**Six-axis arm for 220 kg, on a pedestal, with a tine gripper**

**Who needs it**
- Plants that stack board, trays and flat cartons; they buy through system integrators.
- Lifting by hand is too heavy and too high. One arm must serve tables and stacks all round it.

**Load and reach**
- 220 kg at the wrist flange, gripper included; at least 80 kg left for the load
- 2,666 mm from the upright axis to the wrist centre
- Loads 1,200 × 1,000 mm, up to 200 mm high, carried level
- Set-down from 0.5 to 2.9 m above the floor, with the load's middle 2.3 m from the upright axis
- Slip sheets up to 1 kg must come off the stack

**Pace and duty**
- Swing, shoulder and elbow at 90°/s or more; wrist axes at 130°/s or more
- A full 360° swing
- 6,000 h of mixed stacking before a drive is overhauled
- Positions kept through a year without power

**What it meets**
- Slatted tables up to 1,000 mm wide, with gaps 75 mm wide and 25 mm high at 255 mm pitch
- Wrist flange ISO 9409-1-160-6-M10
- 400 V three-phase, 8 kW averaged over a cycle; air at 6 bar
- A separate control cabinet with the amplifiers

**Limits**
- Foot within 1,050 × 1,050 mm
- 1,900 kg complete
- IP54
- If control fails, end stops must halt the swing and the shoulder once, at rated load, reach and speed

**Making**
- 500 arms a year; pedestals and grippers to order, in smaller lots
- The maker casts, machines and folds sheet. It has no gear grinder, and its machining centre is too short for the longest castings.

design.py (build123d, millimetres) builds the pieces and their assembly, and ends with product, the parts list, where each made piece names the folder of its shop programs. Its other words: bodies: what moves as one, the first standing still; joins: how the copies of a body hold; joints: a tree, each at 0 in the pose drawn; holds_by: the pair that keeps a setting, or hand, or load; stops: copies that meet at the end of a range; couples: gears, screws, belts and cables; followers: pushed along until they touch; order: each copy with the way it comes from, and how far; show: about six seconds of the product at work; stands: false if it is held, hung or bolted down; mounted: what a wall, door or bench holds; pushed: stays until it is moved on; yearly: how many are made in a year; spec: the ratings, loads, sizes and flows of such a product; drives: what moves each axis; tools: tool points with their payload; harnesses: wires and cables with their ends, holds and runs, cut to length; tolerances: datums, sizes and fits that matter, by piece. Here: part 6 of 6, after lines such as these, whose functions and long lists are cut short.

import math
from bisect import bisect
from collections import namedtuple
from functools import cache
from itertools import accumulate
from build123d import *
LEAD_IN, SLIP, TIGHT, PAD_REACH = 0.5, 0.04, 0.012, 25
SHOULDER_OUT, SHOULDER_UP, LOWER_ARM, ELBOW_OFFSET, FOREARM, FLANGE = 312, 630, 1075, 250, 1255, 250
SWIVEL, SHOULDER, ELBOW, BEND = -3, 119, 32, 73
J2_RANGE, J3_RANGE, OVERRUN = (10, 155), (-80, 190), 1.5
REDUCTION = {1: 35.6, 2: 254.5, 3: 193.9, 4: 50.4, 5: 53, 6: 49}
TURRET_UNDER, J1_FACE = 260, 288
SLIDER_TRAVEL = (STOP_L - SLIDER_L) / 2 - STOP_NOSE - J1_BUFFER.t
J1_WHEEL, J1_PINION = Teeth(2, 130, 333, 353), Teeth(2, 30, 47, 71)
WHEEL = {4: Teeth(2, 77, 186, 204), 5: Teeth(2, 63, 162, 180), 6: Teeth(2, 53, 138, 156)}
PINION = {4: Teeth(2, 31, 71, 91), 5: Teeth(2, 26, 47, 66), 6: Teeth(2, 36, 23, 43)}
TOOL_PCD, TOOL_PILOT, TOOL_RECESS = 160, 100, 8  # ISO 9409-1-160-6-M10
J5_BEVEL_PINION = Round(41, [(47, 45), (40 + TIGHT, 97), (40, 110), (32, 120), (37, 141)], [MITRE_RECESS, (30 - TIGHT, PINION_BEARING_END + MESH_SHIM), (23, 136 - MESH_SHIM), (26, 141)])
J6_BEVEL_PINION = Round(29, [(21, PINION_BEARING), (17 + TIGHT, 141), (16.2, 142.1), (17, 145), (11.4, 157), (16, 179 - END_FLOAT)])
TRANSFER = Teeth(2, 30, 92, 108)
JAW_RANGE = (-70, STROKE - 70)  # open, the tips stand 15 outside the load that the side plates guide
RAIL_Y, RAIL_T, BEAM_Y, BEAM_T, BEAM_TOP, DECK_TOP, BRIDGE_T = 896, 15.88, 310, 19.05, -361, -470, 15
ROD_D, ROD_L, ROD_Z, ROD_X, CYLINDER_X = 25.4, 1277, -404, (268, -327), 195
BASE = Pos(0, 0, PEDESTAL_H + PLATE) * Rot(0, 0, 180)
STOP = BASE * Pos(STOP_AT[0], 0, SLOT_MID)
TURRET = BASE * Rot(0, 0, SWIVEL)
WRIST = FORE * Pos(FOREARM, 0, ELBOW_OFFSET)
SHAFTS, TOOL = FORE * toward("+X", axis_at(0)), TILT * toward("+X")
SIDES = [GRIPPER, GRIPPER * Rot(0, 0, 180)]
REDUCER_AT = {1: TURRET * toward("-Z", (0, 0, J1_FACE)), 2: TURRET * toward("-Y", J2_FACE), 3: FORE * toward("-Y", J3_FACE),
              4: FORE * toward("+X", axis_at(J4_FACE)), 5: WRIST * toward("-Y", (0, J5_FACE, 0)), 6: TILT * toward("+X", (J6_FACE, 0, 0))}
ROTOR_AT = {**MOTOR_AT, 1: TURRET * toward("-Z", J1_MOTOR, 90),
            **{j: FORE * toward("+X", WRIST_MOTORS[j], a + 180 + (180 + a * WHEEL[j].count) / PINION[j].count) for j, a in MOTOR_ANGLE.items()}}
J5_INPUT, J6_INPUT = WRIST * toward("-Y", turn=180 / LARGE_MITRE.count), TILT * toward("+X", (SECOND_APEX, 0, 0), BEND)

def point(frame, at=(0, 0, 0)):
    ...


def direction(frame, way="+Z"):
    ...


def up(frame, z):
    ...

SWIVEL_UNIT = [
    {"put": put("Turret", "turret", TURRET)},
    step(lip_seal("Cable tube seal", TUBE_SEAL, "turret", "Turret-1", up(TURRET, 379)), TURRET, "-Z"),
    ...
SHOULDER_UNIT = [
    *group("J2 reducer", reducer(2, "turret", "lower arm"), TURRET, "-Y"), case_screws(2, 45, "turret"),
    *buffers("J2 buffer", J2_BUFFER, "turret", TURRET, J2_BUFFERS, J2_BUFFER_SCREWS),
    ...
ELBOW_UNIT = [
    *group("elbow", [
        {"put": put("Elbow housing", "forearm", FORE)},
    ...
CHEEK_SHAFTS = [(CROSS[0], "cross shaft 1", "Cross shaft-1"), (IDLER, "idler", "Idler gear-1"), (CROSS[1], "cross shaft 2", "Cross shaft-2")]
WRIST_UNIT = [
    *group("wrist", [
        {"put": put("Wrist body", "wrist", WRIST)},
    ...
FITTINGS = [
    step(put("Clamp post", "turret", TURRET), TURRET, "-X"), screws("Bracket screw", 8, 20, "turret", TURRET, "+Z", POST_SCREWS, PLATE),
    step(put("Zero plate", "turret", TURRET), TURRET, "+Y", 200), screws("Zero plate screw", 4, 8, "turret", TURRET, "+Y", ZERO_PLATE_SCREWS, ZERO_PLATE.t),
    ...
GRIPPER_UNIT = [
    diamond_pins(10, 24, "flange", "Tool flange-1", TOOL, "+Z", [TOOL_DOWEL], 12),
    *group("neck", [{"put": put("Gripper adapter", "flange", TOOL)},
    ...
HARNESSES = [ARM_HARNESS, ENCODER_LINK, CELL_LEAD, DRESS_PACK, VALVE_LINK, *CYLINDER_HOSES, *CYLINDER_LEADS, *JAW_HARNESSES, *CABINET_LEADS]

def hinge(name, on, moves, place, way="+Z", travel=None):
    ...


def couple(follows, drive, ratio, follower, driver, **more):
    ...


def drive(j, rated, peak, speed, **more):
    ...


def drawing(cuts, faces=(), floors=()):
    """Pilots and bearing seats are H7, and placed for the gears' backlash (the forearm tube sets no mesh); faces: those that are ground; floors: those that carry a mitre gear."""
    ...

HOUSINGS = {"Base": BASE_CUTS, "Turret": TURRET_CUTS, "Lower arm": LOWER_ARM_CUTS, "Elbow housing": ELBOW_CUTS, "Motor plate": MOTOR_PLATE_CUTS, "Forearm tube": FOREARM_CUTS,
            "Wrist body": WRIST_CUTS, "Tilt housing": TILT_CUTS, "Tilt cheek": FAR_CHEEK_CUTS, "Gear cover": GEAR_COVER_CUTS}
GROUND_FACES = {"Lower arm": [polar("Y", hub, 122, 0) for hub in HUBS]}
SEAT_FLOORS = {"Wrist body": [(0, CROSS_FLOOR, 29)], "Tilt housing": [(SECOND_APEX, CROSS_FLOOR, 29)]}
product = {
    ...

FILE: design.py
    "joints": [
        hinge("J1", "ground", "turret", up(BASE, TURRET_UNDER), "+Z", [-180 - SWIVEL, 180 - SWIVEL]),
        hinge("J2", "turret", "lower arm", REDUCER_AT[2], "+Z", [end - SHOULDER for end in J2_RANGE]),
        hinge("J3", "lower arm", "forearm", REDUCER_AT[3], "+Z", [end - ELBOW for end in J3_RANGE]),
        hinge("J4", "forearm", "wrist", REDUCER_AT[4], "+Z", [-360, 360]),
        hinge("J5", "wrist", "tilt", WRIST, "+Y", [-128 - BEND, 128 - BEND]),
        hinge("J6", "tilt", "flange", REDUCER_AT[6], "+Z", [-360, 360]),
        *[{"name": body, "type": "slide", "on": "flange", "moves": body, "at": point(at, (CYLINDER_X, BEAM_Y, ROD_Z)), "axis": direction(at, "-Y"), "range": list(JAW_RANGE)}
          for body, at in zip(("left jaw", "right jaw"), SIDES)],
        {"name": "stop slider", "type": "slide", "on": "ground", "moves": "stop slider", "at": point(STOP), "axis": direction(STOP, "+Y"), "range": [-SLIDER_TRAVEL, SLIDER_TRAVEL], "holds_by": "load"},
        hinge("centre gear", "turret", "centre gear", up(TURRET, J1_WHEEL.start)),
        *[hinge(f"J{j} rotor", "turret" if j < 3 else "forearm", f"J{j} rotor", at) for j, at in ROTOR_AT.items()],
        *[hinge(f"J{j} shaft", "forearm", f"J{j} shaft", up(SHAFTS, z)) for j, z in ((4, WHEEL[4].end), (5, FOREARM - J5_BEVEL_PINION.start), (6, FOREARM - J6_BEVEL_PINION.start))],
        hinge("J5 input", "wrist", "J5 input", J5_INPUT),
        *[hinge(body, "tilt", body, up(at, TRANSFER.start)) for at, body, copy in CHEEK_SHAFTS],
        hinge("J6 input", "tilt", "J6 input", J6_INPUT)],
    # The ranges of the six axes are the controller's; the buffers of J1, J2 and J3 stand 1 to 2 degrees beyond them (6 behind J3's upper end).
    # All bear their drive's peak torque. Those of J1 and J2 also stop the arm once at rated load, reach and speed; J3 is braked before its pads by the controller's monitored limits.
    "stops": [{"joint": body, "at": at, "between": [f"Jaw piston rod-{k}", f"Jaw cylinder-{k}"]} for k, body in ((1, "left jaw"), (2, "right jaw")) for at in JAW_RANGE]
    + [{"joint": "stop slider", "at": s * SLIDER_TRAVEL, "between": ["J1 stop slider-1", f"J1 buffer-{k}"]} for k, s in ((1, 1), (2, -1))],
    "followers": [{"joint": "stop slider", "between": ["J1 stop slider-1", "J1 stop dog-1"], "pushed": True}],
    "couples": [
        couple("centre gear", "J1", -REDUCTION[1], "J1 reducer centre gear-1", "J1 reducer crank-1", unit=True),
        couple("J1 rotor", "centre gear", J1_WHEEL.count / J1_PINION.count, "J1 pinion-1", "J1 wheel-1"),
        couple("J2 rotor", "J2", REDUCTION[2], "J2 reducer input gear-1", "J2 reducer carrier-1", unit=True),
        couple("J3 rotor", "J3", -REDUCTION[3], "J3 reducer input gear-1", "J3 reducer carrier-1", unit=True),
        couple("J4 shaft", "J4", REDUCTION[4], "J4 reducer input gear-1", "J4 reducer carrier-1", unit=True),
        couple("J5 input", "J5", -REDUCTION[5], "J5 reducer input shaft-1", "J5 reducer carrier-1", unit=True),
        couple("J5 shaft", "J5 input", 1, "J5 bevel pinion-1", "J5 bevel wheel-1"),  # it also turns by the angle of J4
        couple("J6 input", "J6", REDUCTION[6], "J6 reducer input shaft-1", "J6 reducer carrier-1", unit=True),
        couple("cross shaft 2", "J6 input", -1, "Cross shaft-2", "J6 bevel wheel-1"),
        couple("idler", "cross shaft 2", -1, "Idler gear-1", "Transfer gear-2"),
        couple("cross shaft 1", "idler", -1, "Transfer gear-1", "Idler gear-1"),
        couple("J6 shaft", "cross shaft 1", 1, "J6 bevel pinion-1", "Cross shaft-1"),  # it also turns by the angles of J4 and J5
        *[couple(f"J{j} rotor", f"J{j} shaft", -WHEEL[j].count / PINION[j].count, f"J{j} pinion-1", f"J{j} wheel-1") for j in WHEEL]],
    # Rated is the lesser of the motor's torque through its gearing and the reducer's, which is the mean over a cycle that gives it 6000 hours.
    # Stretched out with 220 kg in the level gripper, J2 asks 11,800 N m: its motor holds 48 x 254.5 = 12,200 without end, its brake 18,300, and its reducer allows 17,500.
    # J3 asks 5,400: its motor holds 37.5 x 193.9 = 7,300, and its reducer allows 12,250.
    "drives": [drive(1, 4000, 10000, 120), drive(2, 7000, 17500, 105), drive(3, 4900, 12250, 110),
               drive(4, 1422, 3700, 145), drive(5, 1422, 3700, 145, **{"with": "J4"}), drive(6, 775, 1950, 220, **{"with": "J5"}),  # the motor of J6 turns with J4 too
               *[{"joint": body, "by": [f"Jaw cylinder-{k}", f"Jaw piston rod-{k}"], "rated": 630, "peak": 630, "speed": 300} for k, body in ((1, "left jaw"), (2, "right jaw"))]],
    "tools": [{"on": "Tool flange-1", "at": point(TOOL, (0, 0, FLANGE)), "payload_kg": 220}],  # the gripper is part of the 220 kg, and is listed beside them
    "tolerances": {name: drawing(cuts, GROUND_FACES.get(name, ()), SEAT_FLOORS.get(name, ())) for name, cuts in HOUSINGS.items()}
    | {name: {"features": [{"at": [0, 0, FLANGE - 3], "d": d, "size": size}]} for name, d, size in (("Tool flange", TOOL_PILOT, "H7"), ("Gripper adapter", TOOL_PILOT - SLIP, "h7"))}
    | {"together": [["Tilt housing", "Tilt cheek"], ["Base", "J1 stop block"], ["Bridge", "Beam"]]},
    "harnesses": HARNESSES,
    "order": SWIVEL_UNIT + SHOULDER_UNIT + ELBOW_UNIT + WRIST_UNIT + FITTINGS + GRIPPER_UNIT,
    "show": [{"move": {"J2": -65, "J3": -28, "J5": -60, "left jaw": -70, "right jaw": -70}, "seconds": 1.6},
             {"move": {"left jaw": 220, "right jaw": 220}, "seconds": 1},
             {"move": {"J1": 90, "J2": -35, "J3": -28, "J5": -30}, "seconds": 1.3},
             {"move": {"J2": -62, "J3": -31, "J5": -60}, "seconds": 0.8},
             {"move": {"left jaw": -70, "right jaw": -70}, "seconds": 1},
             {"move": {"J1": 40, "J2": -20, "J3": -5, "J4": 50, "J5": -35, "J6": -60}, "seconds": 1.1},
             {"move": {"J1": 0, "J2": 0, "J3": 0, "J4": 0, "J5": 0, "J6": 0, "left jaw": 0, "right jaw": 0}, "seconds": 1}],
    "stands": False,
    "mounted": ["Foot plate-1"],  # by eight M24 floor anchors
    "spec": {"grams": 1660000, "volts": 400, "watts": 8000, "ip": 54},
}
